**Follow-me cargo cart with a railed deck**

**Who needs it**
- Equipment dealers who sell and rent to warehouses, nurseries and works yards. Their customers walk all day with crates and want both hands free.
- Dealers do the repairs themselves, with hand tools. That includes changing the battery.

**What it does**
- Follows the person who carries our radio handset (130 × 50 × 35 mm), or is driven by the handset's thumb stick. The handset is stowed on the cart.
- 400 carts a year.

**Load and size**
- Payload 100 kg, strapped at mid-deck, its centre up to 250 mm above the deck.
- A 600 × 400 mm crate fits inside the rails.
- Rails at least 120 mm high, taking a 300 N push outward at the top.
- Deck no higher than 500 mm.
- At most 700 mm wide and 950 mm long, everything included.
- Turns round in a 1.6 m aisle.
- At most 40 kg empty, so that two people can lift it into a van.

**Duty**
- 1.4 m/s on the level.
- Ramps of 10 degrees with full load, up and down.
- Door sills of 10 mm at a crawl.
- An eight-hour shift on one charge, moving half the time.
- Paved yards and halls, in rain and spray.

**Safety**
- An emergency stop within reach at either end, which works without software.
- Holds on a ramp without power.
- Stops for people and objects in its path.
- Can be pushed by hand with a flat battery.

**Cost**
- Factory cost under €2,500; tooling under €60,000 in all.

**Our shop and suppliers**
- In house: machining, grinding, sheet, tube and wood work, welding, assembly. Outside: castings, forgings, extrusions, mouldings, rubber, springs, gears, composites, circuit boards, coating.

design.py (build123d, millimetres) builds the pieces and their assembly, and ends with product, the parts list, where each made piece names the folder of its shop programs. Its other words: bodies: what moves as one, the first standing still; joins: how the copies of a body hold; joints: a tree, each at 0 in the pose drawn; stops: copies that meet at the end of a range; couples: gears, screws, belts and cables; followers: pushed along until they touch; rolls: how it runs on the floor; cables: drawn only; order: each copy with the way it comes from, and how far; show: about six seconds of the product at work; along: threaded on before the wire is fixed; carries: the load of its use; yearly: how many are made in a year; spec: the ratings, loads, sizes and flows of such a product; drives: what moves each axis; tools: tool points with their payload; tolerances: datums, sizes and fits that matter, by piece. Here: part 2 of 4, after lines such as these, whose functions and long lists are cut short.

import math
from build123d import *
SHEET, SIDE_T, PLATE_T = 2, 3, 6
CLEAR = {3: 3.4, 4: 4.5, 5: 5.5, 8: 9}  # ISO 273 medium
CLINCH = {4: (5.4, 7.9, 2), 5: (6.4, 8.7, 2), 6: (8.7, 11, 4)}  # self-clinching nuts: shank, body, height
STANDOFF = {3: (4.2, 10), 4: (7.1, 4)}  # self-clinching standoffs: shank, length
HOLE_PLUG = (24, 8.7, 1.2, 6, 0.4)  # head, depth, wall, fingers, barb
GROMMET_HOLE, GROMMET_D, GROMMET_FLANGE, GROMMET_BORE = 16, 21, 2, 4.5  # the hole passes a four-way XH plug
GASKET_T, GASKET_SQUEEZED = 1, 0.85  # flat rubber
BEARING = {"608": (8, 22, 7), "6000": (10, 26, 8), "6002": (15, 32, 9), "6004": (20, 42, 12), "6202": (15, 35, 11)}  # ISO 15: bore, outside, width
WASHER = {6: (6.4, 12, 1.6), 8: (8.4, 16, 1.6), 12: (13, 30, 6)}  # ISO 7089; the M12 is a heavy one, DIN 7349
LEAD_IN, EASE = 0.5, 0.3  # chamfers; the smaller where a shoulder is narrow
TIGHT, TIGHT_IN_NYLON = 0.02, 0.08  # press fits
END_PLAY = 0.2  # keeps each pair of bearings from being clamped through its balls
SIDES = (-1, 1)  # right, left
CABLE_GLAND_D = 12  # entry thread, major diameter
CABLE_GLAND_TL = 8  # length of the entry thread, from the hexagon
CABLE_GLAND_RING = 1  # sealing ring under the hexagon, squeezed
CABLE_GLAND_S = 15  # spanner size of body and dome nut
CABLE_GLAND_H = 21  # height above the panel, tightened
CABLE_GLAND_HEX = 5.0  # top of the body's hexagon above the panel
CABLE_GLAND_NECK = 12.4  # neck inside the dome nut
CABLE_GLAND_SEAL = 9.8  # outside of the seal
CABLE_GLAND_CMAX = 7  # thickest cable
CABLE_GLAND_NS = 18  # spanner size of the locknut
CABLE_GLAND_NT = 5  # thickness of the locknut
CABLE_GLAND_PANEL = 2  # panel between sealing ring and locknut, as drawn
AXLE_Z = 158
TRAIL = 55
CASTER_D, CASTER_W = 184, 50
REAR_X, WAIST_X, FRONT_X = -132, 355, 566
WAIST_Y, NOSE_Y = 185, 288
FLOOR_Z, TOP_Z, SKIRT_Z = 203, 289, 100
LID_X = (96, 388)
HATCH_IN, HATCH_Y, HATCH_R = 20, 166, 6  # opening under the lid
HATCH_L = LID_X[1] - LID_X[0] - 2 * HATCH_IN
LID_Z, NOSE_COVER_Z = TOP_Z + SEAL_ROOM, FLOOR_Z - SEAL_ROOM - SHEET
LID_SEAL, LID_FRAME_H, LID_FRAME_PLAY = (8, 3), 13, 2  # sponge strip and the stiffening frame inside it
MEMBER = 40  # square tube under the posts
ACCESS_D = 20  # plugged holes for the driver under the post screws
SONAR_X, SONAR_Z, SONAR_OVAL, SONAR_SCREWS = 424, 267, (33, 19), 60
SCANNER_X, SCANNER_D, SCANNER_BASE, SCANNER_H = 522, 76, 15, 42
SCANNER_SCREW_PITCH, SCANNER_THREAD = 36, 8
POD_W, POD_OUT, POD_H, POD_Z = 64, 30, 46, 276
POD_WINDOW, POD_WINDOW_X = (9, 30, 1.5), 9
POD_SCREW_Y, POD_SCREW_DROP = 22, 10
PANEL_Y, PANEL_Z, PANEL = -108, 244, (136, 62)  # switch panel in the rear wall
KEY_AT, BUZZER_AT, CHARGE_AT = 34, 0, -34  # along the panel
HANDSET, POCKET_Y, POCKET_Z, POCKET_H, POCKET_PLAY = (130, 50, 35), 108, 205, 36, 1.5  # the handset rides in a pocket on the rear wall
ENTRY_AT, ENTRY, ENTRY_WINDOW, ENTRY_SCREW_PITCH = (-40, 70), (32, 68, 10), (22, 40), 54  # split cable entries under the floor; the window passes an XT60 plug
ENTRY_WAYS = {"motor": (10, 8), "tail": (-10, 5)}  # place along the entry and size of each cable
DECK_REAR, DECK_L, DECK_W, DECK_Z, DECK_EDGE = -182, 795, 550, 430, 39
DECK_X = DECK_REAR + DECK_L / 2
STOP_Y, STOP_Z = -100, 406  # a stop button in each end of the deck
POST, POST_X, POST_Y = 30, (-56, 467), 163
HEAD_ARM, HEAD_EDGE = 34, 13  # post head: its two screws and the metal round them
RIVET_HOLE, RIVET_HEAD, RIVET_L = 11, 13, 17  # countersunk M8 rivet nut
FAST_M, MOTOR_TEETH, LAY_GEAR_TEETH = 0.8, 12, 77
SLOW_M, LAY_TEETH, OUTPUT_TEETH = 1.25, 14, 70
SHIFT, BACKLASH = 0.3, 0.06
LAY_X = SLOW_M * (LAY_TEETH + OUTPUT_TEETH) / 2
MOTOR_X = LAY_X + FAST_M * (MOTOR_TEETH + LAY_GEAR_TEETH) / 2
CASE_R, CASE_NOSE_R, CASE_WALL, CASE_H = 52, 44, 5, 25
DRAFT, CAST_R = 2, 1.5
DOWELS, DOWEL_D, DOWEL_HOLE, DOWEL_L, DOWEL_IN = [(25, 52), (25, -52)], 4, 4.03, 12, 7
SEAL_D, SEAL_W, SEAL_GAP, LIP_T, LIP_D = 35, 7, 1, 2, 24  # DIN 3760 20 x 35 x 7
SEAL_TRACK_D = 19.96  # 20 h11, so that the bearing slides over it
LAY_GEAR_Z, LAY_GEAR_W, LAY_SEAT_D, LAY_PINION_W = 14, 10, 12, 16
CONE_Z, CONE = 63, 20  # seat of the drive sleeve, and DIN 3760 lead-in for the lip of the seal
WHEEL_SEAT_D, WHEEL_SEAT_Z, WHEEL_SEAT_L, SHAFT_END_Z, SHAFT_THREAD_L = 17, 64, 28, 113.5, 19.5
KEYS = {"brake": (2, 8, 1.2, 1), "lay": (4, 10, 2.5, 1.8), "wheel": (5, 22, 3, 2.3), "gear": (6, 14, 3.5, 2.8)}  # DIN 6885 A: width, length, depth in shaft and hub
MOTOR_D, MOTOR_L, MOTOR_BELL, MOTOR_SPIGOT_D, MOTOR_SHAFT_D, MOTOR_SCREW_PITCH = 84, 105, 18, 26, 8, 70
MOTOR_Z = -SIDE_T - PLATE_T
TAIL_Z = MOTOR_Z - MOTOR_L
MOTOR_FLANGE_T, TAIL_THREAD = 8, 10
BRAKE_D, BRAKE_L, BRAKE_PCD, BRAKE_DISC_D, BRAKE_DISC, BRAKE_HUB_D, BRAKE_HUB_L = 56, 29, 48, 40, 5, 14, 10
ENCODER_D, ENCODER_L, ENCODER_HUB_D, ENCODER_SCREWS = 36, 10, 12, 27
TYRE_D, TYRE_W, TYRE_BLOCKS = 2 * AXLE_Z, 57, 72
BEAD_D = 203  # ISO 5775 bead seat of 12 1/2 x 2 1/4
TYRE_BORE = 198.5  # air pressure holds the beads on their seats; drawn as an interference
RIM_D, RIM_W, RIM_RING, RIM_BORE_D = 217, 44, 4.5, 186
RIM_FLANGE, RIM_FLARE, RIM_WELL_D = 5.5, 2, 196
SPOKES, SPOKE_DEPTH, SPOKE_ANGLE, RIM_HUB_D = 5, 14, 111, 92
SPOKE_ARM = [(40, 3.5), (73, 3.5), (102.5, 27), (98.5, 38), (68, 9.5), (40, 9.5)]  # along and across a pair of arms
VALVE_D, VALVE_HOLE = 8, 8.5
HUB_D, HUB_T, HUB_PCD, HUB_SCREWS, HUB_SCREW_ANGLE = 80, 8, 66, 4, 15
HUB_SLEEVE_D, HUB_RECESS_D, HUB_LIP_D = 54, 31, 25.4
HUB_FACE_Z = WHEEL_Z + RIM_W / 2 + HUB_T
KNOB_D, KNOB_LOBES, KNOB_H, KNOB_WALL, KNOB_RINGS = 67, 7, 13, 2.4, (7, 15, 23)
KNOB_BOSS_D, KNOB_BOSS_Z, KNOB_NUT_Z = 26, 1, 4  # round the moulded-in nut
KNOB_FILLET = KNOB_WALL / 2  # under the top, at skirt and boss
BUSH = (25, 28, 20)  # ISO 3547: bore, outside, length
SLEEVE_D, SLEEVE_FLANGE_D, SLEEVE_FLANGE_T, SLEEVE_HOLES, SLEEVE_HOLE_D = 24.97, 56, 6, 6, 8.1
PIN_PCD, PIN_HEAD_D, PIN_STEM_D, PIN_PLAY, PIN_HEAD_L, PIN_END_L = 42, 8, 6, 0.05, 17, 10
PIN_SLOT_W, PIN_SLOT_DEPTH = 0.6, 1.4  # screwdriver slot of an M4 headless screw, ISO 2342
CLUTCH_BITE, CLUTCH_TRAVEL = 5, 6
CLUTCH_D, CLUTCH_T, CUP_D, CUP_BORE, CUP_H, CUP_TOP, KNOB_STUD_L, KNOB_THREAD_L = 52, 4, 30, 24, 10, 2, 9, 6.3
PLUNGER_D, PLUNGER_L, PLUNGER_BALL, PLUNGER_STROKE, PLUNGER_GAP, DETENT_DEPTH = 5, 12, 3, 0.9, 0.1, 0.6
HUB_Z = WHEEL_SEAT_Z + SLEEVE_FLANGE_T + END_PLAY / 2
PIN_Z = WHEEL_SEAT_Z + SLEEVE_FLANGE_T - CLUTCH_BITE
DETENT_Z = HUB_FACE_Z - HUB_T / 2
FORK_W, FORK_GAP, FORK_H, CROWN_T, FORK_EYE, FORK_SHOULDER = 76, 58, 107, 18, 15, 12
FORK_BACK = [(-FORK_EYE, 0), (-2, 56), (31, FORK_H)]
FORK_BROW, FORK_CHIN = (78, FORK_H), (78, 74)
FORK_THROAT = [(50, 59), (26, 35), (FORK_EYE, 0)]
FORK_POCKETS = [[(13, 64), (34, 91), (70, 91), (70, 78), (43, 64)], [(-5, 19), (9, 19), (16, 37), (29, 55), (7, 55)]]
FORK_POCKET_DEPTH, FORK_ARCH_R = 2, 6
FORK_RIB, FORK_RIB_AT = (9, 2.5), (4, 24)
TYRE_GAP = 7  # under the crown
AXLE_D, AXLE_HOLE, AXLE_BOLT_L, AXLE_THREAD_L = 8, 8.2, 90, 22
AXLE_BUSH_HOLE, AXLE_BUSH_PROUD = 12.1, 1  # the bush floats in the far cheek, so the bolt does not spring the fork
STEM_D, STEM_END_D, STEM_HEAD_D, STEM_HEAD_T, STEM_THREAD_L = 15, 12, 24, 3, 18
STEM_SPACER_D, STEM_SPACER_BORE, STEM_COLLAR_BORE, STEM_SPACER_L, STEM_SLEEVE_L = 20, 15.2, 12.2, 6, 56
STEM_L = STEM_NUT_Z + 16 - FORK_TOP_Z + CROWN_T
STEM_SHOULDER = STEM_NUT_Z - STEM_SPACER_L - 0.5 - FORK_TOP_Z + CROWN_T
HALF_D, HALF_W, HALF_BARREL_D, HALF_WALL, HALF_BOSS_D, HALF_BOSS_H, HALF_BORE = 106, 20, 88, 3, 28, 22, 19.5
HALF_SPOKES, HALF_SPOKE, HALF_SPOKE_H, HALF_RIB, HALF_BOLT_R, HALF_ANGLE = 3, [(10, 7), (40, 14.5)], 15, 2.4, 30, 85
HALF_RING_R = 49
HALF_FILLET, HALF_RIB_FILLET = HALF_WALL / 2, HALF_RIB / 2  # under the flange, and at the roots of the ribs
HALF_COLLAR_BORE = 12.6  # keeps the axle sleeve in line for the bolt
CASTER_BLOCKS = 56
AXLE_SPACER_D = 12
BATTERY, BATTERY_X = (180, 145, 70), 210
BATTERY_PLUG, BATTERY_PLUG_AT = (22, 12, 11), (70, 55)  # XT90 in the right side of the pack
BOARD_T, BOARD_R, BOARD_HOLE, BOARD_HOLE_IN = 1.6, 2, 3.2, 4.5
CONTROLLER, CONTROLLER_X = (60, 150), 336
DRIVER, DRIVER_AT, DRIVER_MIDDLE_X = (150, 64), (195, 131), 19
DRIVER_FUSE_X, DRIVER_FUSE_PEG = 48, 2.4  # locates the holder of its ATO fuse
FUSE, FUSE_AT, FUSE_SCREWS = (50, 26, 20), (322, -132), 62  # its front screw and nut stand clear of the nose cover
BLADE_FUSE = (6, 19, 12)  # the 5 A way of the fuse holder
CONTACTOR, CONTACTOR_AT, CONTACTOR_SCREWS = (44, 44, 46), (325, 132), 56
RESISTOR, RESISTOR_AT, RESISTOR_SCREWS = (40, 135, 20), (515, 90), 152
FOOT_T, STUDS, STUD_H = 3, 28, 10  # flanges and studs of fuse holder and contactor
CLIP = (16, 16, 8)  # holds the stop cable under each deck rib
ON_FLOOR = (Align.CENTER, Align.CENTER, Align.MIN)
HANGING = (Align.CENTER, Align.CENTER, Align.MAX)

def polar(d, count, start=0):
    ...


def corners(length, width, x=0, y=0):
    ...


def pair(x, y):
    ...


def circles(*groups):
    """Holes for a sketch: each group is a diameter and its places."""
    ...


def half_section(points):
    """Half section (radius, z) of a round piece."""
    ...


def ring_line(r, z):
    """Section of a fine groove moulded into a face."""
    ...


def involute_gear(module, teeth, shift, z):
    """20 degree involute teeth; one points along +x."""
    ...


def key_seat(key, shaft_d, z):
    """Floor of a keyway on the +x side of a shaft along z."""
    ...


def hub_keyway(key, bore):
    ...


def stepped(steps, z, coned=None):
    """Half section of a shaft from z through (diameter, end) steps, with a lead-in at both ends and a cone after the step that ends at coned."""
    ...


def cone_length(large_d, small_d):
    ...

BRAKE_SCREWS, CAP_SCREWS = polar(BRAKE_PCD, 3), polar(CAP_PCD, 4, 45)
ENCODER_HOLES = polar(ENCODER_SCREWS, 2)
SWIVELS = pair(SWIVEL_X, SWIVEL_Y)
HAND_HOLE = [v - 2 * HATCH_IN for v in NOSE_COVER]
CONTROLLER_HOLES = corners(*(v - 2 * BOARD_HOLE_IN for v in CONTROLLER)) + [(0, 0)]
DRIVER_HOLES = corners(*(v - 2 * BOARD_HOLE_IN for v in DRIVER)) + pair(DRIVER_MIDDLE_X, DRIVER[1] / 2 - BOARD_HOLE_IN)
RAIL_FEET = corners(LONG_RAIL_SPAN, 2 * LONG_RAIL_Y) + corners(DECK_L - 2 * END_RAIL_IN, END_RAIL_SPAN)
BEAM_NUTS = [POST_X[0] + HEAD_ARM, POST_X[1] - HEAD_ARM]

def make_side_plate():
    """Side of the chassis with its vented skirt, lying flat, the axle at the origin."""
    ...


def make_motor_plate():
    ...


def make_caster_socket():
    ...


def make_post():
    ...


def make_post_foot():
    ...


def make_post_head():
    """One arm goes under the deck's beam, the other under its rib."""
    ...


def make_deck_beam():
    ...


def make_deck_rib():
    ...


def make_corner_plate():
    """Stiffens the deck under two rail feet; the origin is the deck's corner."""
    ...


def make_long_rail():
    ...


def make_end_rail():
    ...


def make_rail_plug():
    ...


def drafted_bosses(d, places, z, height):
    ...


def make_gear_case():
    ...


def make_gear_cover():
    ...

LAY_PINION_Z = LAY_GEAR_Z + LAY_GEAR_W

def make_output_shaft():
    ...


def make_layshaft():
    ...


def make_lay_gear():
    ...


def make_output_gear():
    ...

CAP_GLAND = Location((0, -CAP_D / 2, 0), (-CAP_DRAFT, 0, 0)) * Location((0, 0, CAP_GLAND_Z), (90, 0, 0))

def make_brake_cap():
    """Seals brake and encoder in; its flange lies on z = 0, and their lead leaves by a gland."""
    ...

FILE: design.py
# ================================================================ drive wheel: z = 0 is the tyre's middle
def rim_casting(stock=0):
    """Barrel, five pairs of arms and the hub disc; stock stands on the outer face."""
    face, back = RIM_W / 2, RIM_W / 2 - SPOKE_DEPTH
    ring, bead, well, bore, seat = RIM_D / 2 - RIM_RING, BEAD_D / 2, RIM_WELL_D / 2, RIM_BORE_D / 2, RIM_W / 2 - RIM_FLANGE
    channel = [(RIM_D / 2, seat + RIM_FLARE), (bead, seat), (bead, 10), (well, 6)]
    inside = [(ring, -face), (bore + 4, 2.5 - face), (bore + 1, -back), (bore, back), (bore + 4, face - 2.5), (ring, face)]
    with BuildPart() as rim:
        revolve(half_section(inside + [(ring, face + stock)] * bool(stock) + [(RIM_D / 2, face + stock)] + channel + [(r, -z) for r, z in channel[::-1]] + [(RIM_D / 2, -face)]), Axis.Z)
        with BuildPart(mode=Mode.PRIVATE) as arms:
            for way in SIDES:
                with BuildSketch(Plane.XY.offset(face)) as arm:
                    Polygon(*[(r, way * t) for r, t in SPOKE_ARM][::way], align=None)
                    fillet(arm.vertices().sort_by(Axis.X)[2:4], 12)
                extrude(arm.sketch, amount=-SPOKE_DEPTH, taper=-DRAFT)
                if stock:
                    extrude(arm.sketch, amount=stock)
            revolve(half_section([(bead, back), (RIM_D, back), (RIM_D, seat + RIM_FLARE), (bead, seat + RIM_FLARE)]), Axis.Z, mode=Mode.SUBTRACT)
            revolve(half_section([(bead - 1, back), (bead + 1, back), (bead + 1, seat), (bead - 1, seat)]), Axis.Z, mode=Mode.SUBTRACT)
            revolve(half_section([(bore + 3, back), (bead, back), (bead, 12), (bore + 3, 12)]), Axis.Z, mode=Mode.SUBTRACT)
        with PolarLocations(0, SPOKES):
            add(arms.part)
        add(drafted_bosses(RIM_HUB_D, [(0, 0)], back, SPOKE_DEPTH + stock))
    return rim.part


RIM_HOLES = polar(HUB_PCD, HUB_SCREWS, HUB_SCREW_ANGLE - SPOKE_ANGLE)


def make_rim():
    with BuildPart() as rim:
        add(rim_casting())
        with Locations((0, 0, RIM_W / 2)):
            CounterSinkHole(HUB_SLEEVE_D / 2, HUB_SLEEVE_D / 2 + LEAD_IN, counter_sink_angle=90)
        extrude(circles((5, RIM_HOLES)), amount=RIM_W, mode=Mode.SUBTRACT)  # M5
        with BuildSketch(Plane.YZ.offset(-RIM_D / 2)):
            Circle(VALVE_HOLE / 2)
        extrude(amount=RIM_D / 2 - RIM_BORE_D / 2 + 2, mode=Mode.SUBTRACT)
    return rim.part


SLEEVE_MOUTH_D = SEAL_TRACK_D - 2 * (WHEEL_SEAT_Z - CONE_Z) * math.tan(math.radians(CONE))
SLEEVE_BORE = [(SLEEVE_MOUTH_D / 2, 0), (WHEEL_SEAT_D / 2, cone_length(SLEEVE_MOUTH_D, WHEEL_SEAT_D)), (WHEEL_SEAT_D / 2, WHEEL_SEAT_L)]
SLEEVE_OUTSIDE = [(SLEEVE_D / 2 - LEAD_IN, WHEEL_SEAT_L), (SLEEVE_D / 2, WHEEL_SEAT_L - LEAD_IN), (SLEEVE_D / 2, SLEEVE_FLANGE_T), (SLEEVE_FLANGE_D / 2, SLEEVE_FLANGE_T), (SLEEVE_FLANGE_D / 2, 0)]


def make_drive_sleeve():
    """Keyed to the shaft and drawn onto its cone by the wheel nut. The hub turns on it until the clutch pins enter its flange."""
    with BuildPart() as drive_sleeve:
        revolve(half_section(SLEEVE_BORE + SLEEVE_OUTSIDE), Axis.Z)
        extrude(hub_keyway("wheel", WHEEL_SEAT_D), amount=WHEEL_SEAT_L, mode=Mode.SUBTRACT)
        extrude(circles((SLEEVE_HOLE_D, polar(PIN_PCD, SLEEVE_HOLES))), amount=SLEEVE_FLANGE_T, mode=Mode.SUBTRACT)
    return drive_sleeve.part


HUB_L, HUB_RECESS_Z = HUB_FACE_Z - HUB_Z, WHEEL_SEAT_L - SLEEVE_FLANGE_T - END_PLAY
HUB_HOLES, PIN_HOLES = polar(HUB_PCD, HUB_SCREWS, 180 / HUB_SCREWS), polar(PIN_PCD, 2)
PIN_POCKET = PIN_Z + PIN_HEAD_L + CLUTCH_TRAVEL - HUB_Z  # its floor stops the knob's pull
PLUNGER_R = (PIN_PCD + PIN_STEM_D) / 2 + PLUNGER_GAP


def make_wheel_hub():
    """Screwed to the rim; it runs between the drive sleeve's flange, at z = 0, and the wheel washer."""
    bore, pilot = BUSH[1] / 2, HUB_SLEEVE_D / 2 - 0.02
    with BuildPart() as hub:
        revolve(half_section([(bore + LEAD_IN, 0), (pilot - LEAD_IN, 0), (pilot, LEAD_IN), (pilot, HUB_L - HUB_T), (HUB_D / 2, HUB_L - HUB_T), (HUB_D / 2, HUB_L - 1), (HUB_D / 2 - 1, HUB_L),
                              (HUB_RECESS_D / 2, HUB_L), (HUB_RECESS_D / 2, HUB_RECESS_Z), (HUB_LIP_D / 2, HUB_RECESS_Z), (HUB_LIP_D / 2, BUSH[2] + EASE), (bore, BUSH[2] + EASE), (bore, LEAD_IN)]), Axis.Z)
        extrude(circles((CLEAR[5], HUB_HOLES), (PIN_STEM_D, PIN_HOLES)), amount=HUB_L, mode=Mode.SUBTRACT)
        extrude(circles((PIN_HEAD_D, PIN_HOLES)), amount=PIN_POCKET, mode=Mode.SUBTRACT)
        with Locations(*(Location((s * HUB_D / 2, 0, DETENT_Z - HUB_Z), (0, 90 * s, 0)) for s in SIDES)):
            Hole(PLUNGER_D / 2, (HUB_D - PIN_PCD) / 2)  # M5
    return hub.part


PIN_SHOULDER = HUB_FACE_Z - PIN_Z
PIN_L = PIN_SHOULDER + PIN_END_L
PIN_SECTION = stepped([(PIN_HEAD_D - PIN_PLAY, PIN_HEAD_L), (PIN_STEM_D - PIN_PLAY, PIN_SHOULDER), (4, PIN_L)], 0)
PIN_GROOVES = [DETENT_Z - PIN_Z - pulled for pulled in (0, CLUTCH_TRAVEL)]
GROOVE_R = (PIN_STEM_D - PIN_PLAY + PLUNGER_BALL) / 2 - DETENT_DEPTH  # from the pin's axis to the middle of the ball


def make_clutch_pin():
    """A ball plunger drops into one groove for driving and into the other for pushing. The slot holds the pin while its lock nut is turned."""
    with BuildPart() as pin:
        with BuildSketch(Plane.XZ):
            Polygon(*PIN_SECTION, align=None)
            with Locations(*((GROOVE_R, z) for z in PIN_GROOVES)):
                Circle(PLUNGER_BALL / 2, mode=Mode.SUBTRACT)
        revolve(axis=Axis.Z)
        with BuildSketch(Plane.XY.offset(PIN_L)):
            Rectangle(PIN_SLOT_W, PIN_STEM_D)
        extrude(amount=-PIN_SLOT_DEPTH, mode=Mode.SUBTRACT)
    return pin.part


CLUTCH_L = CUP_H + KNOB_STUD_L
CLUTCH_OUTSIDE = [(12 / 2 - LEAD_IN, CLUTCH_L), (12 / 2, CLUTCH_L - LEAD_IN), (12 / 2, CUP_H), (CUP_D / 2, CUP_H), (CUP_D / 2, CLUTCH_T), (CLUTCH_D / 2, CLUTCH_T), (CLUTCH_D / 2, 0)]


def make_clutch_plate():
    """Joins the two pins, reaches over the wheel nut and carries the knob on an M12 stud."""
    with BuildPart() as plate:
        revolve(half_section([(CUP_BORE / 2, 0), (CUP_BORE / 2, CUP_H - CUP_TOP), (0, CUP_H - CUP_TOP), (0, CLUTCH_L), *CLUTCH_OUTSIDE]), Axis.Z)
        extrude(circles((CLEAR[4], PIN_HOLES)), amount=CLUTCH_T, mode=Mode.SUBTRACT)
    return plate.part


def lobes(d):
    """Rounded corners joined by slightly hollow sides."""
    tips = polar(d, KNOB_LOBES)
    with BuildSketch() as outline:
        with BuildLine():
            for a, b in zip(tips, tips[1:] + tips[:1]):
                SagittaArc(a, b, 0.5)
        make_face()
        fillet(outline.vertices(), d / 2 - 25)
    return outline.sketch


def make_hub_cap():
    """The clutch's knob; it screws onto the clutch plate until its boss seats."""
    under = KNOB_H - KNOB_WALL
    with BuildPart() as cap:
        extrude(lobes(KNOB_D), amount=KNOB_H, taper=2)
        fillet(cap.faces().sort_by(Axis.Z)[-1].edges(), 1.5)
        extrude(lobes(KNOB_D - 2.3 * KNOB_WALL), amount=under, taper=2, mode=Mode.SUBTRACT)
        revolve(half_section([(7, KNOB_NUT_Z), (7.1, KNOB_BOSS_Z), (KNOB_BOSS_D / 2 - 0.5, KNOB_BOSS_Z), (KNOB_BOSS_D / 2, under), (12 / 2, under)]), Axis.Z)
        fillet(cap.faces().filter_by(Plane.XY).group_by(Axis.Z)[-2].sort_by(SortBy.AREA)[-1].edges(), KNOB_FILLET)
        with Locations((0, 0, KNOB_NUT_Z)):
            add(make_thin_nut(), mode=Mode.SUBTRACT)
        for r in KNOB_RINGS:
            revolve(ring_line(r, KNOB_H), Axis.Z, mode=Mode.SUBTRACT)
    return cap.part


# ================================================================ caster
def tyre_room():
    with BuildPart() as room:
        Cylinder(CASTER_D / 2 + TYRE_GAP, CASTER_W - 6, rotation=(90, 0, 0))
    return room.part


def fork_casting():
    """The axle is the y axis; the stem stands TRAIL ahead of it."""
    with BuildPart() as fork:
        with BuildSketch(Plane.XZ) as side:
            with BuildLine():
                ThreePointArc(*FORK_BACK)
                Polyline(FORK_BACK[-1], FORK_BROW, FORK_CHIN, FORK_THROAT[0])
                ThreePointArc(*FORK_THROAT)
                ThreePointArc(FORK_THROAT[-1], (0, -FORK_EYE), FORK_BACK[0])
            make_face()
            front = side.vertices().group_by(Axis.X)[-1].sort_by(Axis.Y)
            fillet(front[0], 16)
            fillet(side.vertices().group_by(Axis.X)[-1].sort_by(Axis.Y)[-1], 4)
        extrude(amount=FORK_W / 2, both=True)
        with BuildSketch(Plane.YZ) as arch:
            with Locations((0, FORK_H)):
                RectangleRounded(FORK_W, 2 * FORK_H, FORK_SHOULDER, align=(Align.CENTER, Align.MAX))
            with Locations((0, FORK_H - CROWN_T)):
                RectangleRounded(FORK_GAP, 3 * FORK_H, FORK_ARCH_R, align=(Align.CENTER, Align.MAX), mode=Mode.SUBTRACT)
        extrude(amount=FORK_H, both=True, mode=Mode.INTERSECT)
        add(tyre_room(), mode=Mode.SUBTRACT)
        for way in SIDES:
            with BuildSketch(Plane.XZ.offset(way * FORK_W / 2)) as pockets:
                for points in FORK_POCKETS:
                    Polygon(*points, align=None)
                fillet(pockets.vertices(), 2.5)
                with Locations(FORK_RIB_AT):
                    SlotOverall(*FORK_RIB, mode=Mode.SUBTRACT)
            extrude(amount=FORK_POCKET_DEPTH, both=True, mode=Mode.SUBTRACT)
    return fork.part


def make_fork():
    with BuildPart() as fork:
        add(fork_casting())
        Cylinder(AXLE_HOLE / 2, FORK_W, rotation=(90, 0, 0), mode=Mode.SUBTRACT)
        Cylinder(AXLE_BUSH_HOLE / 2, FORK_W, rotation=(90, 0, 0), align=HANGING, mode=Mode.SUBTRACT)
        with Locations((TRAIL, 0)):
            Hole(STEM_D / 2)
    return fork.part


STEM_PRESS_D = STEM_D + 0.04
STEM_SECTION = [(0, -STEM_HEAD_T), (STEM_HEAD_D / 2 - LEAD_IN, -STEM_HEAD_T), (STEM_HEAD_D / 2, LEAD_IN - STEM_HEAD_T), (STEM_HEAD_D / 2, 0), (STEM_PRESS_D / 2, 0), (STEM_PRESS_D / 2, CROWN_T - 2),
                (STEM_D / 2, CROWN_T), (STEM_D / 2, STEM_SHOULDER - LEAD_IN), (STEM_D / 2 - LEAD_IN, STEM_SHOULDER), (STEM_END_D / 2, STEM_SHOULDER),
                (STEM_END_D / 2, STEM_L - LEAD_IN), (STEM_END_D / 2 - LEAD_IN, STEM_L), (0, STEM_L)]


def make_caster_stem():
    with BuildPart() as stem:
        revolve(half_section(STEM_SECTION), Axis.Z)
    return stem.part


def sleeve(d, bore, length):
    with BuildPart() as ring:
        Cylinder(d / 2, length, align=ON_FLOOR)
        Hole(bore / 2)
    return ring.part


AXLE_SPACER_L = FORK_GAP / 2 - HALF_BOSS_H
AXLE_BUSH_L = FORK_W / 2 + AXLE_BUSH_PROUD - HALF_BOSS_H
AXLE_SLEEVE_L = 2 * (HALF_BOSS_H - BEARING["608"][2])


def make_stem_spacer():
    return sleeve(STEM_SPACER_D, STEM_SPACER_BORE, STEM_SPACER_L)


def make_stem_collar():
    return sleeve(STEM_SPACER_D, STEM_COLLAR_BORE, STEM_SPACER_L)


def make_stem_sleeve():
    return sleeve(STEM_SPACER_D, STEM_SPACER_BORE, STEM_SLEEVE_L)


def make_axle_spacer():
    return sleeve(AXLE_SPACER_D, AXLE_HOLE, AXLE_SPACER_L)


def make_axle_bush():
    return sleeve(AXLE_SPACER_D, AXLE_HOLE, AXLE_BUSH_L)


def make_axle_sleeve():
    return sleeve(AXLE_SPACER_D, AXLE_HOLE, AXLE_SLEEVE_L)


HALF_LEAN = 0.5  # draft over the barrel's height
HALF_BOLTS = polar(2 * HALF_BOLT_R, HALF_SPOKES)


def make_caster_hub_half():
    """Two of these, back to back at z = 0, clamp the tyre."""
    barrel, flange, seat, boss = HALF_BARREL_D / 2, HALF_W - HALF_WALL, (BEARING["608"][1] - TIGHT_IN_NYLON) / 2, HALF_BOSS_D / 2
    shoulder = HALF_BOSS_H - BEARING["608"][2] - END_PLAY / 2
    outline = lambda inset: [(r, inset - t) for r, t in HALF_SPOKE] + [(r, t - inset) for r, t in HALF_SPOKE[::-1]]
    with BuildPart() as half:
        with BuildSketch():
            with PolarLocations(0, HALF_SPOKES):
                Polygon(*outline(0), align=None)
        extrude(amount=HALF_SPOKE_H, taper=1)
        with BuildSketch(Plane.XY.offset(HALF_WALL)):
            with PolarLocations(0, HALF_SPOKES):
                Polygon(*((r + 2 * (r > boss), t) for r, t in outline(HALF_RIB)), align=None)
        extrude(amount=HALF_SPOKE_H, taper=-1, mode=Mode.SUBTRACT)
        with BuildPart(mode=Mode.PRIVATE) as webs:
            with BuildSketch():
                with PolarLocations(0, HALF_SPOKES):
                    Polygon(*((r + 2 * (r > boss), t) for r, t in outline(HALF_RIB - 0.5)), align=None)
            extrude(amount=HALF_WALL)
        add(webs.part)
        revolve(half_section([(barrel - HALF_WALL, 0), (barrel, 0), (barrel + HALF_LEAN, flange), (HALF_D / 2, flange), (HALF_D / 2 - 0.2, HALF_W), (barrel, HALF_W), (barrel - HALF_WALL + HALF_LEAN, flange)]), Axis.Z)
        revolve(half_section([(0, 0), (boss, 0), (boss - 0.4, HALF_BOSS_H), (0, HALF_BOSS_H)]), Axis.Z)
        pocket_floors = half.edges().filter_by_position(Axis.Z, HALF_WALL - 0.1, HALF_WALL + 0.1)
        rib_ends = half.edges().filter_by(lambda e: abs((e @ 0).Z - HALF_SPOKE_H) < 0.1 or abs((e @ 1).Z - HALF_SPOKE_H) < 0.1).filter_by_position(Axis.Z, HALF_WALL, HALF_SPOKE_H - 1)
        fillet(pocket_floors + rib_ends, HALF_RIB_FILLET)
        fillet(half.edges().filter_by(GeomType.CIRCLE).filter_by(lambda e: abs(e.radius - barrel - HALF_LEAN) < 0.1), HALF_FILLET)
        revolve(half_section([(0, 0), (HALF_COLLAR_BORE / 2, 0), (HALF_COLLAR_BORE / 2, HALF_WALL - 1), (HALF_BORE / 2 - 0.3, HALF_WALL), (HALF_BORE / 2, shoulder), (seat, shoulder),
                              (seat, HALF_BOSS_H - LEAD_IN), (seat + LEAD_IN, HALF_BOSS_H), (0, HALF_BOSS_H)]), Axis.Z, mode=Mode.SUBTRACT)
        revolve(ring_line(HALF_RING_R, HALF_W), Axis.Z, mode=Mode.SUBTRACT)
        extrude(circles((CLEAR[4], HALF_BOLTS)), amount=HALF_WALL, mode=Mode.SUBTRACT)
    return half.part


# ================================================================ boards
def bare_board(size, holes):
    with BuildPart() as board:
        with BuildSketch():
            RectangleRounded(*size, BOARD_R)
            add(circles((BOARD_HOLE, holes)), mode=Mode.SUBTRACT)
        extrude(amount=BOARD_T)
    return board.part


def make_controller_board():
    return bare_board(CONTROLLER, CONTROLLER_HOLES)


def make_driver_board():
    with BuildPart() as board:
        add(bare_board(DRIVER, DRIVER_HOLES))
        with Locations((DRIVER_FUSE_X, 0)):
            Hole(DRIVER_FUSE_PEG / 2)
    return board.part


# ================================================================ bought units
def treaded(d, width, bead, blocks, notch, air=0):
    """A tyre about z from its bead's half section, with grooves round the crown and notches in both shoulders."""
    r, w = d / 2, width / 2
    shoulder = (r - 0.17 * width, 0.8 * w)
    belly = ((bead[-1][0] + shoulder[0]) / 2 + 2, w)
    flip = lambda p: (p[0], -p[1])
    with BuildPart() as tyre:
        with BuildSketch(Plane.XZ):
            with BuildLine():
                Polyline(*map(flip, bead[:0:-1]), *bead)
                ThreePointArc(bead[-1], belly, shoulder)
                ThreePointArc(shoulder, (r, 0), flip(shoulder))
                ThreePointArc(flip(shoulder), flip(belly), flip(bead[-1]))
            make_face()
            with Locations(*((r, s * width / 11) for s in SIDES)):
                Rectangle(5, 2, mode=Mode.SUBTRACT)
            with Locations(*((shoulder[0] - 8, s * (w - 1)) for s in SIDES)):
                Circle(1.2, mode=Mode.SUBTRACT)
            if air:
                with Locations(((r + bead[0][0]) / 2 - 2, 0)):
                    Circle(air / 2, mode=Mode.SUBTRACT)
        revolve(axis=Axis.Z)
        with BuildPart(mode=Mode.PRIVATE) as notches:
            with BuildSketch(Plane.XZ):
                for s in SIDES:
                    Polygon(*[(r + 1, s * 0.36 * w), (r + 1, s * w), (shoulder[0] - 4, s * w), (shoulder[0] - 2, s * 0.72 * w), (r - 4, s * 0.36 * w)][::s], align=None)
            extrude(amount=notch / 2, both=True)
        with PolarLocations(0, blocks, 180 / blocks):
            add(notches.part, mode=Mode.SUBTRACT)
    return tyre.part


def make_drive_tyre():
    seat = RIM_W / 2 - RIM_FLANGE
    with BuildPart() as tyre:
        add(treaded(TYRE_D, TYRE_W, [(TYRE_BORE / 2, 0), (TYRE_BORE / 2, seat), (BEAD_D / 2, seat), (RIM_D / 2 + 0.3, seat + RIM_FLARE), (RIM_D / 2 + 0.3, RIM_W / 2)], TYRE_BLOCKS, 3, air=44))
        with BuildLine(Plane.XZ) as valve:
            FilletPolyline((-BEAD_D / 2 - 1, 0), (9 - RIM_BORE_D / 2, 0), (16 - RIM_BORE_D / 2, 12), radius=6)
        with BuildSketch(Plane(valve.line @ 0, z_dir=valve.line % 0)):
            Circle(VALVE_D / 2 - 1)
        sweep(path=valve.line)
        with BuildSketch(Plane(valve.line @ 1, z_dir=valve.line % 1)):  # dust cap
            Circle(VALVE_D / 2 + 0.5)
        extrude(amount=4, both=True)
    return tyre.part


def make_caster_tyre():
    barrel, flange = HALF_BARREL_D / 2, HALF_W - HALF_WALL
    return treaded(CASTER_D, CASTER_W, [(barrel, 0), (barrel + HALF_LEAN, flange - HALF_FILLET), (barrel + HALF_LEAN + HALF_FILLET, flange), (HALF_D / 2 + 0.3, flange), (HALF_D / 2 + 0.3, HALF_W)], CASTER_BLOCKS, 2.5)


def make_motor_stator():
    """Can, end bells, square flange and spigot, placed as in the gearbox but about its own axis."""
    with BuildPart() as motor:
        revolve(half_section([(5.1, CASE_WALL), (MOTOR_SPIGOT_D / 2 - 0.6, CASE_WALL), (MOTOR_SPIGOT_D / 2 - 0.02, CASE_WALL - 0.6), (MOTOR_SPIGOT_D / 2 - 0.02, MOTOR_Z), (MOTOR_D / 2, MOTOR_Z), (MOTOR_D / 2, MOTOR_Z - MOTOR_BELL),
                              (MOTOR_D / 2 - 1, MOTOR_Z - MOTOR_BELL), (MOTOR_D / 2 - 1, TAIL_Z + MOTOR_BELL), (MOTOR_D / 2, TAIL_Z + MOTOR_BELL), (MOTOR_D / 2, TAIL_Z), (MOTOR_SHAFT_D / 2 + 0.1, TAIL_Z),
                              (MOTOR_SHAFT_D / 2 + 0.1, TAIL_Z + MOTOR_BELL), (31, TAIL_Z + MOTOR_BELL), (31, MOTOR_Z - MOTOR_BELL), (5.1, MOTOR_Z - MOTOR_BELL)]), Axis.Z)
        with BuildSketch(Plane.XY.offset(MOTOR_Z)):
            RectangleRounded(MOTOR_D + 1, MOTOR_D + 1, 7)
            add(circles((5, corners(MOTOR_SCREW_PITCH, MOTOR_SCREW_PITCH)), (MOTOR_D / 2, [(0, 0)])), mode=Mode.SUBTRACT)
        extrude(amount=-MOTOR_FLANGE_T)
        with BuildSketch(Plane.XY.offset(TAIL_Z)):
            add(circles((3, [(x, -y) for x, y in BRAKE_SCREWS]), (4, CAP_SCREWS)))
        extrude(amount=TAIL_THREAD, mode=Mode.SUBTRACT)
    return motor.part


def make_motor_rotor():
    """Armature and shaft, with the first pinion cut on it."""
    front, rear, end = MOTOR_Z - MOTOR_BELL - 0.1, TAIL_Z + MOTOR_BELL + 0.1, TAIL_Z - BRAKE_L - ENCODER_L + 1
    with BuildPart() as rotor:
        revolve(half_section(stepped([(MOTOR_SHAFT_D, rear), (26, rear + 14), (60, front), (10, CASE_WALL + 1), (7.5, LAY_PINION_Z)], end)), Axis.Z)
        extrude(involute_gear(FAST_M, MOTOR_TEETH, SHIFT, LAY_GEAR_Z - 1), amount=LAY_GEAR_W + 1, dir=(0, 0, 1))
        extrude(key_seat("brake", MOTOR_SHAFT_D, TAIL_Z - BRAKE_HUB_L / 2), amount=KEYS["brake"][0], mode=Mode.SUBTRACT)
    return rotor.part


def make_brake_body():
    """Coil and armature plate on three spacer sleeves; the disc rubs on the motor's steel end at z = 0."""
    with BuildPart() as brake:
        with Locations((0, 0, BRAKE_DISC)):
            Cylinder(BRAKE_D / 2, BRAKE_L - BRAKE_DISC, align=ON_FLOOR)
        extrude(circles((5.5, BRAKE_SCREWS)), amount=BRAKE_DISC)
        extrude(circles((3.2, BRAKE_SCREWS), (BRAKE_HUB_D + 0.4, [(0, 0)])), amount=BRAKE_L, mode=Mode.SUBTRACT)
        with Locations(*((x, y, BRAKE_L) for x, y in ENCODER_HOLES)):
            Hole(3 / 2, TAIL_THREAD)
    return brake.part


def make_brake_rotor():
    with BuildPart() as rotor:
        with Locations((0, 0, 0.1)):
            Cylinder(BRAKE_DISC_D / 2, BRAKE_DISC - 0.2, align=ON_FLOOR)
            Cylinder(BRAKE_HUB_D / 2, BRAKE_HUB_L, align=ON_FLOOR)
        Hole(MOTOR_SHAFT_D / 2)
        extrude(hub_keyway("brake", MOTOR_SHAFT_D), amount=BRAKE_L, mode=Mode.SUBTRACT)
    return rotor.part


def make_encoder_body():
    with BuildPart() as body:
        Cylinder(ENCODER_D / 2, ENCODER_L, align=ON_FLOOR)
        extrude(circles((ENCODER_HUB_D + 0.2, [(0, 0)]), (3.2, ENCODER_HOLES)), amount=ENCODER_L, mode=Mode.SUBTRACT)
    return body.part


def make_encoder_hub():
    return sleeve(ENCODER_HUB_D, MOTOR_SHAFT_D + 0.04, ENCODER_L - 2)  # bonded with retaining compound


def make_scanner_base():
    with BuildPart() as base:
        Cylinder(SCANNER_D / 2, SCANNER_BASE, align=ON_FLOOR)
        with Locations((0, 0, SCANNER_BASE)):
            Hole(10.1, 8)
        extrude(circles((3, corners(SCANNER_SCREW_PITCH, SCANNER_SCREW_PITCH))), amount=SCANNER_THREAD, mode=Mode.SUBTRACT)
    return base.part


def make_scanner_head():
    r = SCANNER_D / 2
    with BuildPart() as head:
        revolve(half_section([(0, SCANNER_BASE - 7.9), (10, SCANNER_BASE - 7.9), (10, SCANNER_BASE + 0.5), (r, SCANNER_BASE + 0.5), (r, SCANNER_H - 2), (r - 2, SCANNER_H), (r - 7, SCANNER_H), (r - 8, SCANNER_H - 1), (0, SCANNER_H - 1)]), Axis.Z)
        with BuildSketch(Plane.XZ.offset(r)):  # windows of laser and receiver
            with Locations((-10, SCANNER_H - 14), (14, SCANNER_H - 14)):
                RectangleRounded(9, 13, 2)
        extrude(amount=-6, mode=Mode.SUBTRACT)
    return head.part


SONAR_DEEP, SONAR_EAR = 12, 8


def make_sonar():
    """Its face lies on the wall's inside at z = 0, and the two eyes look through."""
    with BuildPart() as sonar:
        Box(SONAR_SCREWS - 14, 24, SONAR_DEEP, align=HANGING)
        with BuildSketch():
            SlotCenterToCenter(SONAR_SCREWS, 10)
            add(circles((4, [(s * SONAR_SCREWS / 2, 0) for s in SIDES])), mode=Mode.SUBTRACT)
        extrude(amount=-SONAR_EAR)
        with BuildSketch():
            SlotOverall(*SONAR_OVAL)
        extrude(amount=SHEET + 0.5)
        with Locations(*((s * (SONAR_OVAL[0] - SONAR_OVAL[1] + 1) / 2, 0, SHEET + 0.5) for s in SIDES)):
            Hole(6, 1.5)
    return sonar.part


POD_EAR = 6


def make_antenna():
    """Sealed radio pod; its back lies on the wall at x = 0."""
    with BuildPart() as pod:
        with BuildSketch(Plane.XZ) as side:
            Polygon((0, -POD_H / 2), (POD_OUT, -POD_H / 2), (POD_OUT - 4, POD_H / 2 - 5), (POD_OUT - 12, POD_H / 2), (0, POD_H / 2), align=None)
            fillet(side.vertices().group_by(Axis.X)[1:][0] + side.vertices().sort_by(Axis.X)[-2:], 4)
        extrude(amount=POD_W / 2, both=True)
        with Locations(*(Location((POD_OUT, s * POD_SCREW_Y, -POD_SCREW_DROP), (0, 90, 0)) for s in SIDES)):
            CounterBoreHole(CLEAR[4] / 2, 4.5, POD_OUT - POD_EAR)
        with BuildSketch(Plane.XY.offset(POD_H / 2)):
            with Locations((POD_WINDOW_X, 0)):
                RectangleRounded(*POD_WINDOW[:2], 2)
        extrude(amount=-POD_WINDOW[2], mode=Mode.SUBTRACT)
    return pod.part


def make_battery():
    with BuildPart() as pack:
        Box(*BATTERY, align=ON_FLOOR)
        fillet(pack.edges(), 3)
        with Locations((BATTERY_PLUG_AT[0], -BATTERY[1] / 2, BATTERY_PLUG_AT[1])):
            Box(*BATTERY_PLUG, align=(Align.CENTER, Align.MAX, Align.CENTER))
    return pack.part


def make_handset():
    """The leader's tag, with thumb stick, follow key and stop key; it lies on y = 0."""
    length, height, _ = HANDSET
    with BuildPart() as handset:
        Box(*HANDSET, align=(Align.CENTER, Align.MIN, Align.CENTER))
        fillet(handset.edges(), 5)
        for x, d, proud in ((-length / 4, 12, 6), (0, 10, 2), (length / 4, 16, 4)):
            with Locations(Location((x, height, 0), (-90, 0, 0))):
                Cylinder(d / 2, proud, align=ON_FLOOR)
    return handset.part


def make_braking_resistor():
    with BuildPart() as resistor:
        Box(*RESISTOR, align=ON_FLOOR)
        with BuildSketch():
            SlotCenterToCenter(RESISTOR_SCREWS, 13, rotation=90)
            add(circles((CLEAR[4], pair(0, RESISTOR_SCREWS / 2))), mode=Mode.SUBTRACT)
        extrude(amount=FOOT_T)
    return resistor.part


def make_cable_entry():
    """Its two halves close round cables that already have their plugs; drawn as one"""
    with BuildPart() as entry:
        with BuildSketch():
            RectangleRounded(*ENTRY[:2], 5)
            add(circles((CLEAR[4], pair(0, ENTRY_SCREW_PITCH / 2)), *((d, [(0, at)]) for at, d in ENTRY_WAYS.values())), mode=Mode.SUBTRACT)
        extrude(amount=-ENTRY[2])
    return entry.part

def make_grommet():
    """Slit to go round its cable; the sheet's outer face is z = 0."""
    with BuildPart() as grommet:
        with Locations((0, 0, GROMMET_FLANGE / 2), (0, 0, -SHEET - GROMMET_FLANGE / 2)):
            Cylinder(GROMMET_D / 2, GROMMET_FLANGE)
        fillet(grommet.edges(), 0.4 * GROMMET_FLANGE)
        Cylinder(GROMMET_HOLE / 2, SHEET, align=HANGING)
        Hole(GROMMET_BORE / 2)
    return grommet.part


def make_cable_clip():
    with BuildPart() as clip:
        Box(*CLIP[:2], 1, align=HANGING)
        Box(CLIP[0] / 2, CLIP[1] / 2, CLIP[2], align=HANGING)
        with Locations((0, 0, -CLIP[2] / 2)):
            Cylinder(GROMMET_BORE / 2, CLIP[0], rotation=(0, 90, 0), mode=Mode.SUBTRACT)
    return clip.part


def sponge_frame(length, breadth):
    """Sponge strip round an opening, hanging from z = 0."""
    width, thickness = LID_SEAL
    with BuildPart() as seal:
        with BuildSketch():
            RectangleRounded(length + 2 * width, breadth + 2 * width, HATCH_R + width)
            RectangleRounded(length, breadth, HATCH_R, mode=Mode.SUBTRACT)
        extrude(amount=-thickness)
    return seal.part


def make_lid_seal():
    return sponge_frame(HATCH_L, 2 * HATCH_Y)


def make_nose_seal():
    return sponge_frame(*HAND_HOLE)


def studded_block(size, screws):
    """Housing with a mounting flange and two M5 terminal studs."""
    with BuildPart() as block:
        Box(*size, align=ON_FLOOR)
        fillet(block.edges().filter_by(Axis.Z), 3)
        with BuildSketch():
            SlotCenterToCenter(screws, 12)
            add(circles((CLEAR[4], [(s * screws / 2, 0) for s in SIDES])), mode=Mode.SUBTRACT)
        extrude(amount=FOOT_T)
        with Locations(*((s * STUDS / 2, 0, size[2]) for s in SIDES)):
            Cylinder(2.5, STUD_H, align=ON_FLOOR)
            Cylinder(4.5, 4, align=ON_FLOOR)
    return block.part


def make_fuse_holder():
    with BuildPart() as holder:
        add(studded_block(FUSE, FUSE_SCREWS))
        with Locations((0, 0, FUSE[2])):
            Box(*BLADE_FUSE, align=ON_FLOOR)
    return holder.part


def make_contactor():
    return studded_block(CONTACTOR, CONTACTOR_SCREWS)


SWITCH_D, SWITCH_DEEP, COLLAR_H, STOP_H, STOP_TRAVEL = 22, 34, 11, 32, 5
CHARGE_D, CHARGE_DEEP, CHARGE_CAP_GRIP = 16, 14, 0.3


def make_switch_body():
    """Collar and threaded barrel of a one-piece 22 mm panel switch; the panel's face is z = 0."""
    with BuildPart() as body:
        revolve(half_section([(0, -SWITCH_DEEP), (10, -SWITCH_DEEP), (10, -13), (SWITCH_D / 2, -13), (SWITCH_D / 2, 0), (14.75, 0), (14.75, COLLAR_H), (8.1, COLLAR_H), (8.1, -STOP_TRAVEL), (0, -STOP_TRAVEL)]), Axis.Z)
    return body.part


def make_stop_head():
    with BuildPart() as head:
        revolve(half_section([(0, 0), (8, 0), (8, 18), (20, 18), (20, 26), (14, STOP_H - 1), (0, STOP_H)]), Axis.Z)
    return head.part


def make_key_lock():
    with BuildPart() as lock:
        with Locations((0, 0, -STOP_TRAVEL)):
            Cylinder(8, COLLAR_H + STOP_TRAVEL, align=ON_FLOOR)
        with BuildSketch(Plane.YZ):
            with Locations((0, COLLAR_H + 9)):
                RectangleRounded(15, 20, 5)
        extrude(amount=1, both=True)
    return lock.part


def make_buzzer():
    with BuildPart() as buzzer:
        revolve(half_section([(0, -SWITCH_DEEP), (10, -SWITCH_DEEP), (10, -13), (SWITCH_D / 2, -13), (SWITCH_D / 2, 0), (14.5, 0), (14.5, 7), (13, 9), (0, 9)]), Axis.Z)
        with Locations((0, 0, 9), *((x, y, 9) for x, y in polar(14, 6))):
            Hole(1.5, 3)
    return buzzer.part


def make_switch_nut():
    return sleeve(29, SWITCH_D, 6)


def make_charge_socket():
    with BuildPart() as socket:
        revolve(half_section([(0, -CHARGE_DEEP), (CHARGE_D / 2, -CHARGE_DEEP), (CHARGE_D / 2, 0), (9.5, 0), (9.5, 2.5), (CHARGE_D / 2, 2.5), (CHARGE_D / 2, 8), (6.6, 8), (6.6, 0), (0, 0)]), Axis.Z)
        extrude(circles((2, polar(7.6, 3))), amount=6)
    return socket.part


def make_charge_cap():
    """Stretched over the socket's collar."""
    bore = CHARGE_D / 2 - CHARGE_CAP_GRIP
    with BuildPart() as cap:
        revolve(half_section([(bore, 2.5), (10, 2.5), (10, 9), (9, 10), (0, 10), (0, 8), (bore, 8)]), Axis.Z)
    return cap.part


def make_charge_nut():
    return make_nut(CHARGE_D, 19, 3)


# ================================================================ standard parts
def make_cap_screw(d, length):
    """ISO 4762."""
    head = {3: 5.5, 4: 7, 5: 8.5, 6: 10, 8: 13}[d]
    with BuildPart() as screw:
        Cylinder(head / 2, d, align=ON_FLOOR)
        Cylinder(d / 2, length, align=HANGING)
        with BuildSketch(Plane.XY.offset(d)):
            RegularPolygon(0.4 * d, 6, major_radius=False)
        extrude(amount=-d / 2, mode=Mode.SUBTRACT)
    return screw.part


def make_button_screw(d, length):
    """ISO 7380."""
    r, h = 0.95 * d, 0.55 * d
    with BuildPart() as screw:
        revolve(half_section([(0, -length), (d / 2, -length), (d / 2, 0), (r, 0), (r, 0.15 * h), (0.8 * r, 0.6 * h), (0.42 * r, h), (0, h)]), Axis.Z)
        with BuildSketch(Plane.XY.offset(h)):
            RegularPolygon(0.31 * d, 6, major_radius=False)
        extrude(amount=-0.6 * h, mode=Mode.SUBTRACT)
    return screw.part


def make_hex_bolt(d, length, flats, head):
    """ISO 4014: the bearings sit on its plain shank."""
    with BuildPart() as bolt:
        with BuildSketch():
            RegularPolygon(flats / 2, 6, major_radius=False)
        extrude(amount=head)
        Cylinder(d / 2, length, align=HANGING)
    return bolt.part


def make_nut(d, flats, height, collar=0):
    """With a collar for the nylon ring: ISO 7040, the M4 a thin one, ISO 10511."""
    with BuildPart() as nut:
        with BuildSketch():
            RegularPolygon(flats / 2, 6, major_radius=False)
        extrude(amount=height)
        if collar:
            with Locations((0, 0, height)):
                Cone(0.47 * flats, 0.4 * flats, collar, align=ON_FLOOR)
        Hole(d / 2)
    return nut.part


def make_thin_nut():
    """ISO 4035 M12."""
    return make_nut(12, 18, 6)


def make_washer(d):
    bore, outside, thickness = WASHER[d]
    return sleeve(outside, bore, thickness)


def make_inner_ring(name):
    bore, d, w = BEARING[name]
    return sleeve(bore + 0.32 * (d - bore), bore, w)


def make_outer_ring(name):
    bore, d, w = BEARING[name]
    return sleeve(d, bore + 0.32 * (d - bore) + 0.1, w)


def make_shaft_seal():
    with BuildPart() as seal:
        lip = SEAL_TRACK_D / 2
        revolve(half_section([(lip, 2), (lip + 2, SEAL_W), (SEAL_D / 2, SEAL_W), (SEAL_D / 2, 0), (SEAL_D / 2 - 1.5, 0), (SEAL_D / 2 - 1.5, SEAL_W - 1.5), (lip + 3, SEAL_W - 1.5), (lip + 2, 1), (lip, 1)]), Axis.Z)
    return seal.part


def make_key(key):
    """DIN 6885 A, standing on the floor of its keyway at x = 0."""
    width, length = KEYS[key][:2]
    with BuildPart() as part:
        with BuildSketch(Plane.YZ):
            SlotOverall(length, width, rotation=90)
        extrude(amount=width)
    return part.part


def make_dowel():
    with BuildPart() as pin:
        Cylinder(DOWEL_D / 2, DOWEL_L, align=ON_FLOOR)
    return pin.part


def make_clinch_nut(d):
    shank, body, height = CLINCH[d]
    with BuildPart() as nut:
        revolve(half_section([(d / 2, -0.9), (shank / 2, -0.9), (shank / 2, 0), (body / 2, 0), (body / 2, height), (d / 2, height)]), Axis.Z)
    return nut.part


def make_standoff(d):
    shank, length = STANDOFF[d]
    return sleeve(shank, d, length)


def make_hub_bush():
    bore, outside, length = BUSH
    return sleeve(outside, bore, length)


def make_plunger_body():
    """Its nose lies on z = 0, and it is driven by a slot at the other end."""
    r, lip = PLUNGER_BALL / 2, 0.06 * PLUNGER_BALL
    mouth = math.sqrt(r * r - (r - PLUNGER_STROKE - lip) ** 2) + 0.02
    with BuildPart() as body:
        Cylinder(PLUNGER_D / 2, PLUNGER_L, align=HANGING)
        chamfer(body.edges().filter_by(GeomType.CIRCLE), 0.4)
        Cylinder(mouth, lip, align=HANGING, mode=Mode.SUBTRACT)  # rolled in, keeps the ball
        with Locations((0, 0, -lip)):
            Cylinder(r + 0.05, 0.6 * PLUNGER_L, align=HANGING, mode=Mode.SUBTRACT)  # room for the spring
        with Locations((0, 0, -PLUNGER_L)):
            Box(PLUNGER_D, 0.8, 0.9, align=ON_FLOOR, mode=Mode.SUBTRACT)
    return body.part


def make_plunger_ball():
    with BuildPart() as ball:
        with Locations((0, 0, PLUNGER_STROKE - PLUNGER_BALL / 2)):
            Sphere(PLUNGER_BALL / 2)
    return ball.part


def make_rivet_nut():
    sink = (RIVET_HEAD - RIVET_HOLE) / 2
    with BuildPart() as nut:
        revolve(half_section([(4.5, 0), (RIVET_HEAD / 2, 0), (RIVET_HOLE / 2, sink), (RIVET_HOLE / 2, RIVET_L), (4, RIVET_L), (4, RIVET_L - 9), (4.5, RIVET_L - 9)]), Axis.Z)
    return nut.part


def cable_gland_helper(s, z, h):
    with BuildPart() as hexagon:
        with Locations((0, 0, z)):
            Cylinder(0.578 * s, h, align=(Align.CENTER, Align.CENTER, Align.MIN))
        chamfer(hexagon.faces().sort_by(Axis.Z)[-1].edges(), 0.05 * s)
        with BuildSketch(Plane.XY.offset(z)):
            RegularPolygon(s / 2, 6, major_radius=False)
        extrude(amount=h, mode=Mode.INTERSECT)
    return hexagon.part


def make_cable_gland_body():
    r, top, end = CABLE_GLAND_D / 2, 0.66 * CABLE_GLAND_H, CABLE_GLAND_RING - CABLE_GLAND_TL
    with BuildPart() as body:
        add(cable_gland_helper(CABLE_GLAND_S, CABLE_GLAND_RING, CABLE_GLAND_HEX - CABLE_GLAND_RING))
        with BuildSketch(Plane.XZ):  # entry thread below, neck for the dome nut above
            Polygon((0, end), (r - 0.7, end), (r, end + 0.7), (r, CABLE_GLAND_RING + 0.5), (CABLE_GLAND_NECK / 2, CABLE_GLAND_RING + 0.5), (CABLE_GLAND_NECK / 2, top), (0, top), align=None)
        revolve(axis=Axis.Z)
        with BuildSketch(Plane.XZ):  # cable bore, and the pocket of the seal
            Polygon((0, -CABLE_GLAND_TL - 1), (CABLE_GLAND_CMAX / 2 + 0.4, -CABLE_GLAND_TL - 1), (CABLE_GLAND_CMAX / 2 + 0.4, CABLE_GLAND_HEX), (CABLE_GLAND_SEAL / 2, CABLE_GLAND_HEX), (CABLE_GLAND_SEAL / 2, top + 1), (0, top + 1), align=None)
        revolve(axis=Axis.Z, mode=Mode.SUBTRACT)
    return body.part


def make_cable_gland_seal():
    with BuildPart() as seal:
        with BuildSketch(Plane.XZ):
            Polygon((CABLE_GLAND_CMAX / 2, CABLE_GLAND_HEX), (CABLE_GLAND_SEAL / 2 - 0.05, CABLE_GLAND_HEX), (CABLE_GLAND_SEAL / 2 - 0.05, 0.7 * CABLE_GLAND_H), (CABLE_GLAND_CMAX / 2 + 0.6, 0.93 * CABLE_GLAND_H), (CABLE_GLAND_CMAX / 2, 0.93 * CABLE_GLAND_H), align=None)
        revolve(axis=Axis.Z)
        with BuildSketch():  # the sealing ring under the hexagon
            Circle(CABLE_GLAND_S / 2)
            Circle(CABLE_GLAND_D / 2 + 0.1, mode=Mode.SUBTRACT)
        extrude(amount=CABLE_GLAND_RING)
    return seal.part


def make_cable_gland_dome_nut():
    low, mouth = CABLE_GLAND_HEX + 1, CABLE_GLAND_CMAX / 2 + 0.7
    with BuildPart() as nut:
        add(cable_gland_helper(CABLE_GLAND_S, low, 0.64 * CABLE_GLAND_H - low))
        with BuildSketch(Plane.XZ):  # the rounded dome
            with BuildLine():
                Polyline((0, low), (0.48 * CABLE_GLAND_S, low), (0.48 * CABLE_GLAND_S, 0.7 * CABLE_GLAND_H))
                RadiusArc((0.48 * CABLE_GLAND_S, 0.7 * CABLE_GLAND_H), (mouth + 0.5, CABLE_GLAND_H), -0.42 * CABLE_GLAND_S)
                Polyline((mouth + 0.5, CABLE_GLAND_H), (0, CABLE_GLAND_H), (0, low))
            make_face()
        revolve(axis=Axis.Z)
        with BuildSketch(Plane.XZ):  # thread, then the cone that squeezes the seal
            Polygon((0, low - 1), (CABLE_GLAND_NECK / 2 + 0.05, low - 1), (CABLE_GLAND_NECK / 2 + 0.05, 0.67 * CABLE_GLAND_H), (CABLE_GLAND_SEAL / 2, 0.7 * CABLE_GLAND_H + 0.1), (mouth, 0.93 * CABLE_GLAND_H), (mouth, CABLE_GLAND_H + 1), (0, CABLE_GLAND_H + 1), align=None)
        revolve(axis=Axis.Z, mode=Mode.SUBTRACT)
    return nut.part


def make_cable_gland_locknut():
    with BuildPart() as nut:
        add(cable_gland_helper(CABLE_GLAND_NS, CABLE_GLAND_PANEL, CABLE_GLAND_NT), rotation=(180, 0, 0))
        Cylinder(CABLE_GLAND_D / 2 + 0.05, 4 * CABLE_GLAND_H, mode=Mode.SUBTRACT)
    return nut.part


def make_hole_plug():
    """Its head lies on z = 0, and its fingers catch behind the sheet."""
    head, depth, wall, fingers, barb = HOLE_PLUG
    shank = ACCESS_D / 2 - 0.05
    with BuildPart() as plug:
        revolve(half_section([(0, 0), (0, 1.5), (head / 2, 1.2), (head / 2, 0), (shank, 0), (shank, -SHEET), (ACCESS_D / 2 + barb, -SHEET), (shank - 0.5, -depth), (shank - wall, -depth), (shank - wall, 0)]), Axis.Z)
        with Locations((0, 0, -0.8)), PolarLocations(0, fingers // 2, angular_range=180):
            Box(head, 2, depth, align=HANGING, mode=Mode.SUBTRACT)
    return plug.part


# ================================================================ places
FLIP = Rot(180, 0, 0)
DRIVES = [Location((0, s * WAIST_Y, AXLE_Z), (-90 * s, 0, 0)) for s in SIDES]
WHEELS = [drive * Rot(0, 0, SPOKE_ANGLE) for drive in DRIVES]
SHAFT_ANGLE = HUB_SCREW_ANGLE + 180 / HUB_SCREWS  # the clutch pins stand between the hub screws
SHAFTS = [drive * Rot(0, 0, SHAFT_ANGLE) for drive in DRIVES]
PLUNGERS = [shaft * Location((s * PLUNGER_R, 0, DETENT_Z), (0, -90 * s, 0)) for shaft in SHAFTS for s in SIDES[::-1]]
BALL_IN = PIN_PCD / 2 + GROOVE_R - (PLUNGER_R + PLUNGER_BALL / 2 - PLUNGER_STROKE)  # how far a groove's floor holds the ball back
LAY_ANGLE = 180 + (180 - SHAFT_ANGLE * OUTPUT_TEETH) / LAY_TEETH  # each pinion is turned so that its teeth fall into the wheel's gaps
MOTOR_ANGLE = 180 + (180 - LAY_ANGLE * LAY_GEAR_TEETH) / MOTOR_TEETH
LAYS = [drive * Location((LAY_X, 0, 0), LAY_ANGLE) for drive in DRIVES]
MOTORS = [drive * Pos(MOTOR_X, 0) for drive in DRIVES]
ROTORS = [motor * Rot(0, 0, MOTOR_ANGLE) for motor in MOTORS]
TAIL = Pos(0, 0, TAIL_Z) * FLIP
CAPS = [motor * TAIL * Location((0, 0, GASKET_SQUEEZED), -90) for motor in MOTORS]
FORKS = [Pos(x - TRAIL, y, CASTER_D / 2) for x, y in SWIVELS]
CASTERS = [fork * Rot(90, 0, 0) * Rot(0, 0, HALF_ANGLE) for fork in FORKS]
AXLES = [fork * Rot(90, 0, 0) for fork in FORKS]
HALVES = [caster * turn for caster in CASTERS for turn in (Rot(), FLIP)]
SONARS = [Location((SONAR_X, s * (NOSE_Y - SHEET), SONAR_Z), (-90 * s, 0, 0)) for s in SIDES]
PODS = [Location((REAR_X, 0, POD_Z), 180), Pos(FRONT_X, 0, POD_Z)]
PANEL_SEAT, POCKET = (Plane((REAR_X, y, z), x_dir=(0, -1, 0), z_dir=(-1, 0, 0)).location for y, z in ((PANEL_Y, PANEL_Z), (POCKET_Y, POCKET_Z)))
PANEL_PLACE = PANEL_SEAT * Pos(0, 0, GASKET_SQUEEZED)
KEY, BUZZER, CHARGE = (PANEL_PLACE * Pos(-at, 0, SHEET) for at in (KEY_AT, BUZZER_AT, CHARGE_AT))
STOPS = [Location((DECK_X + s * DECK_L / 2, STOP_Y, STOP_Z), (0, 90 * s, 0)) for s in SIDES]
LID_MIDDLE = Pos(sum(LID_X) / 2, 0, LID_Z)
HEAD_SCREWS = [p for x, nut_x in zip(POST_X, BEAM_NUTS) for s in SIDES for p in ((nut_x, s * POST_Y), (x, s * (POST_Y - HEAD_ARM)))]
RAIL_SPOTS = [(DECK_X + x, y) for x, y in RAIL_FEET]
GLANDS = [cap * CAP_GLAND for cap in CAPS]
MEMBER_Z = TOP_Z - SHEET - MEMBER / 2


def spread(frames, places, z):
    return [frame * Pos(x, y, z) for frame in frames for x, y in places]


def level(places, z):
    return [Pos(x, y, z) for x, y in places]


def quadrant(x, y, z, along, across, thickness):
    """Lays a flat piece with its x and y toward the signs given, turning it over where needed."""
    up = along * across
    return Plane((x, y, z + thickness * (up < 0)), x_dir=(along, 0, 0), z_dir=(0, 0, up)).location


if __name__ == "__main__":
    side_plate, motor_plate, socket, post, foot, head = make_side_plate(), make_motor_plate(), make_caster_socket(), make_post(), make_post_foot(), make_post_head()
    beam, rib, corner_plate, long_rail, end_rail, rail_plug = make_deck_beam(), make_deck_rib(), make_corner_plate(), make_long_rail(), make_end_rail(), make_rail_plug()
    case, cover, shaft, layshaft, lay_gear, output_gear = make_gear_case(), make_gear_cover(), make_output_shaft(), make_layshaft(), make_lay_gear(), make_output_gear()
    stator, rotor, brake, disc, encoder, encoder_hub, brake_cap = make_motor_stator(), make_motor_rotor(), make_brake_body(), make_brake_rotor(), make_encoder_body(), make_encoder_hub(), make_brake_cap()
    rim, tyre, hub, hub_cap, seal, dowel = make_rim(), make_drive_tyre(), make_wheel_hub(), make_hub_cap(), make_shaft_seal(), make_dowel()
    drive_sleeve, bush, pin, clutch_plate, plunger, ball = make_drive_sleeve(), make_hub_bush(), make_clutch_pin(), make_clutch_plate(), make_plunger_body(), make_plunger_ball()
    fork, stem, half, caster_tyre = make_fork(), make_caster_stem(), make_caster_hub_half(), make_caster_tyre()
    stem_spacer, stem_collar, stem_sleeve, axle_spacer, axle_bush, axle_sleeve = make_stem_spacer(), make_stem_collar(), make_stem_sleeve(), make_axle_spacer(), make_axle_bush(), make_axle_sleeve()
    sonar, antenna, driver, resistor, rivet_nut = make_sonar(), make_antenna(), make_driver_board(), make_braking_resistor(), make_rivet_nut()
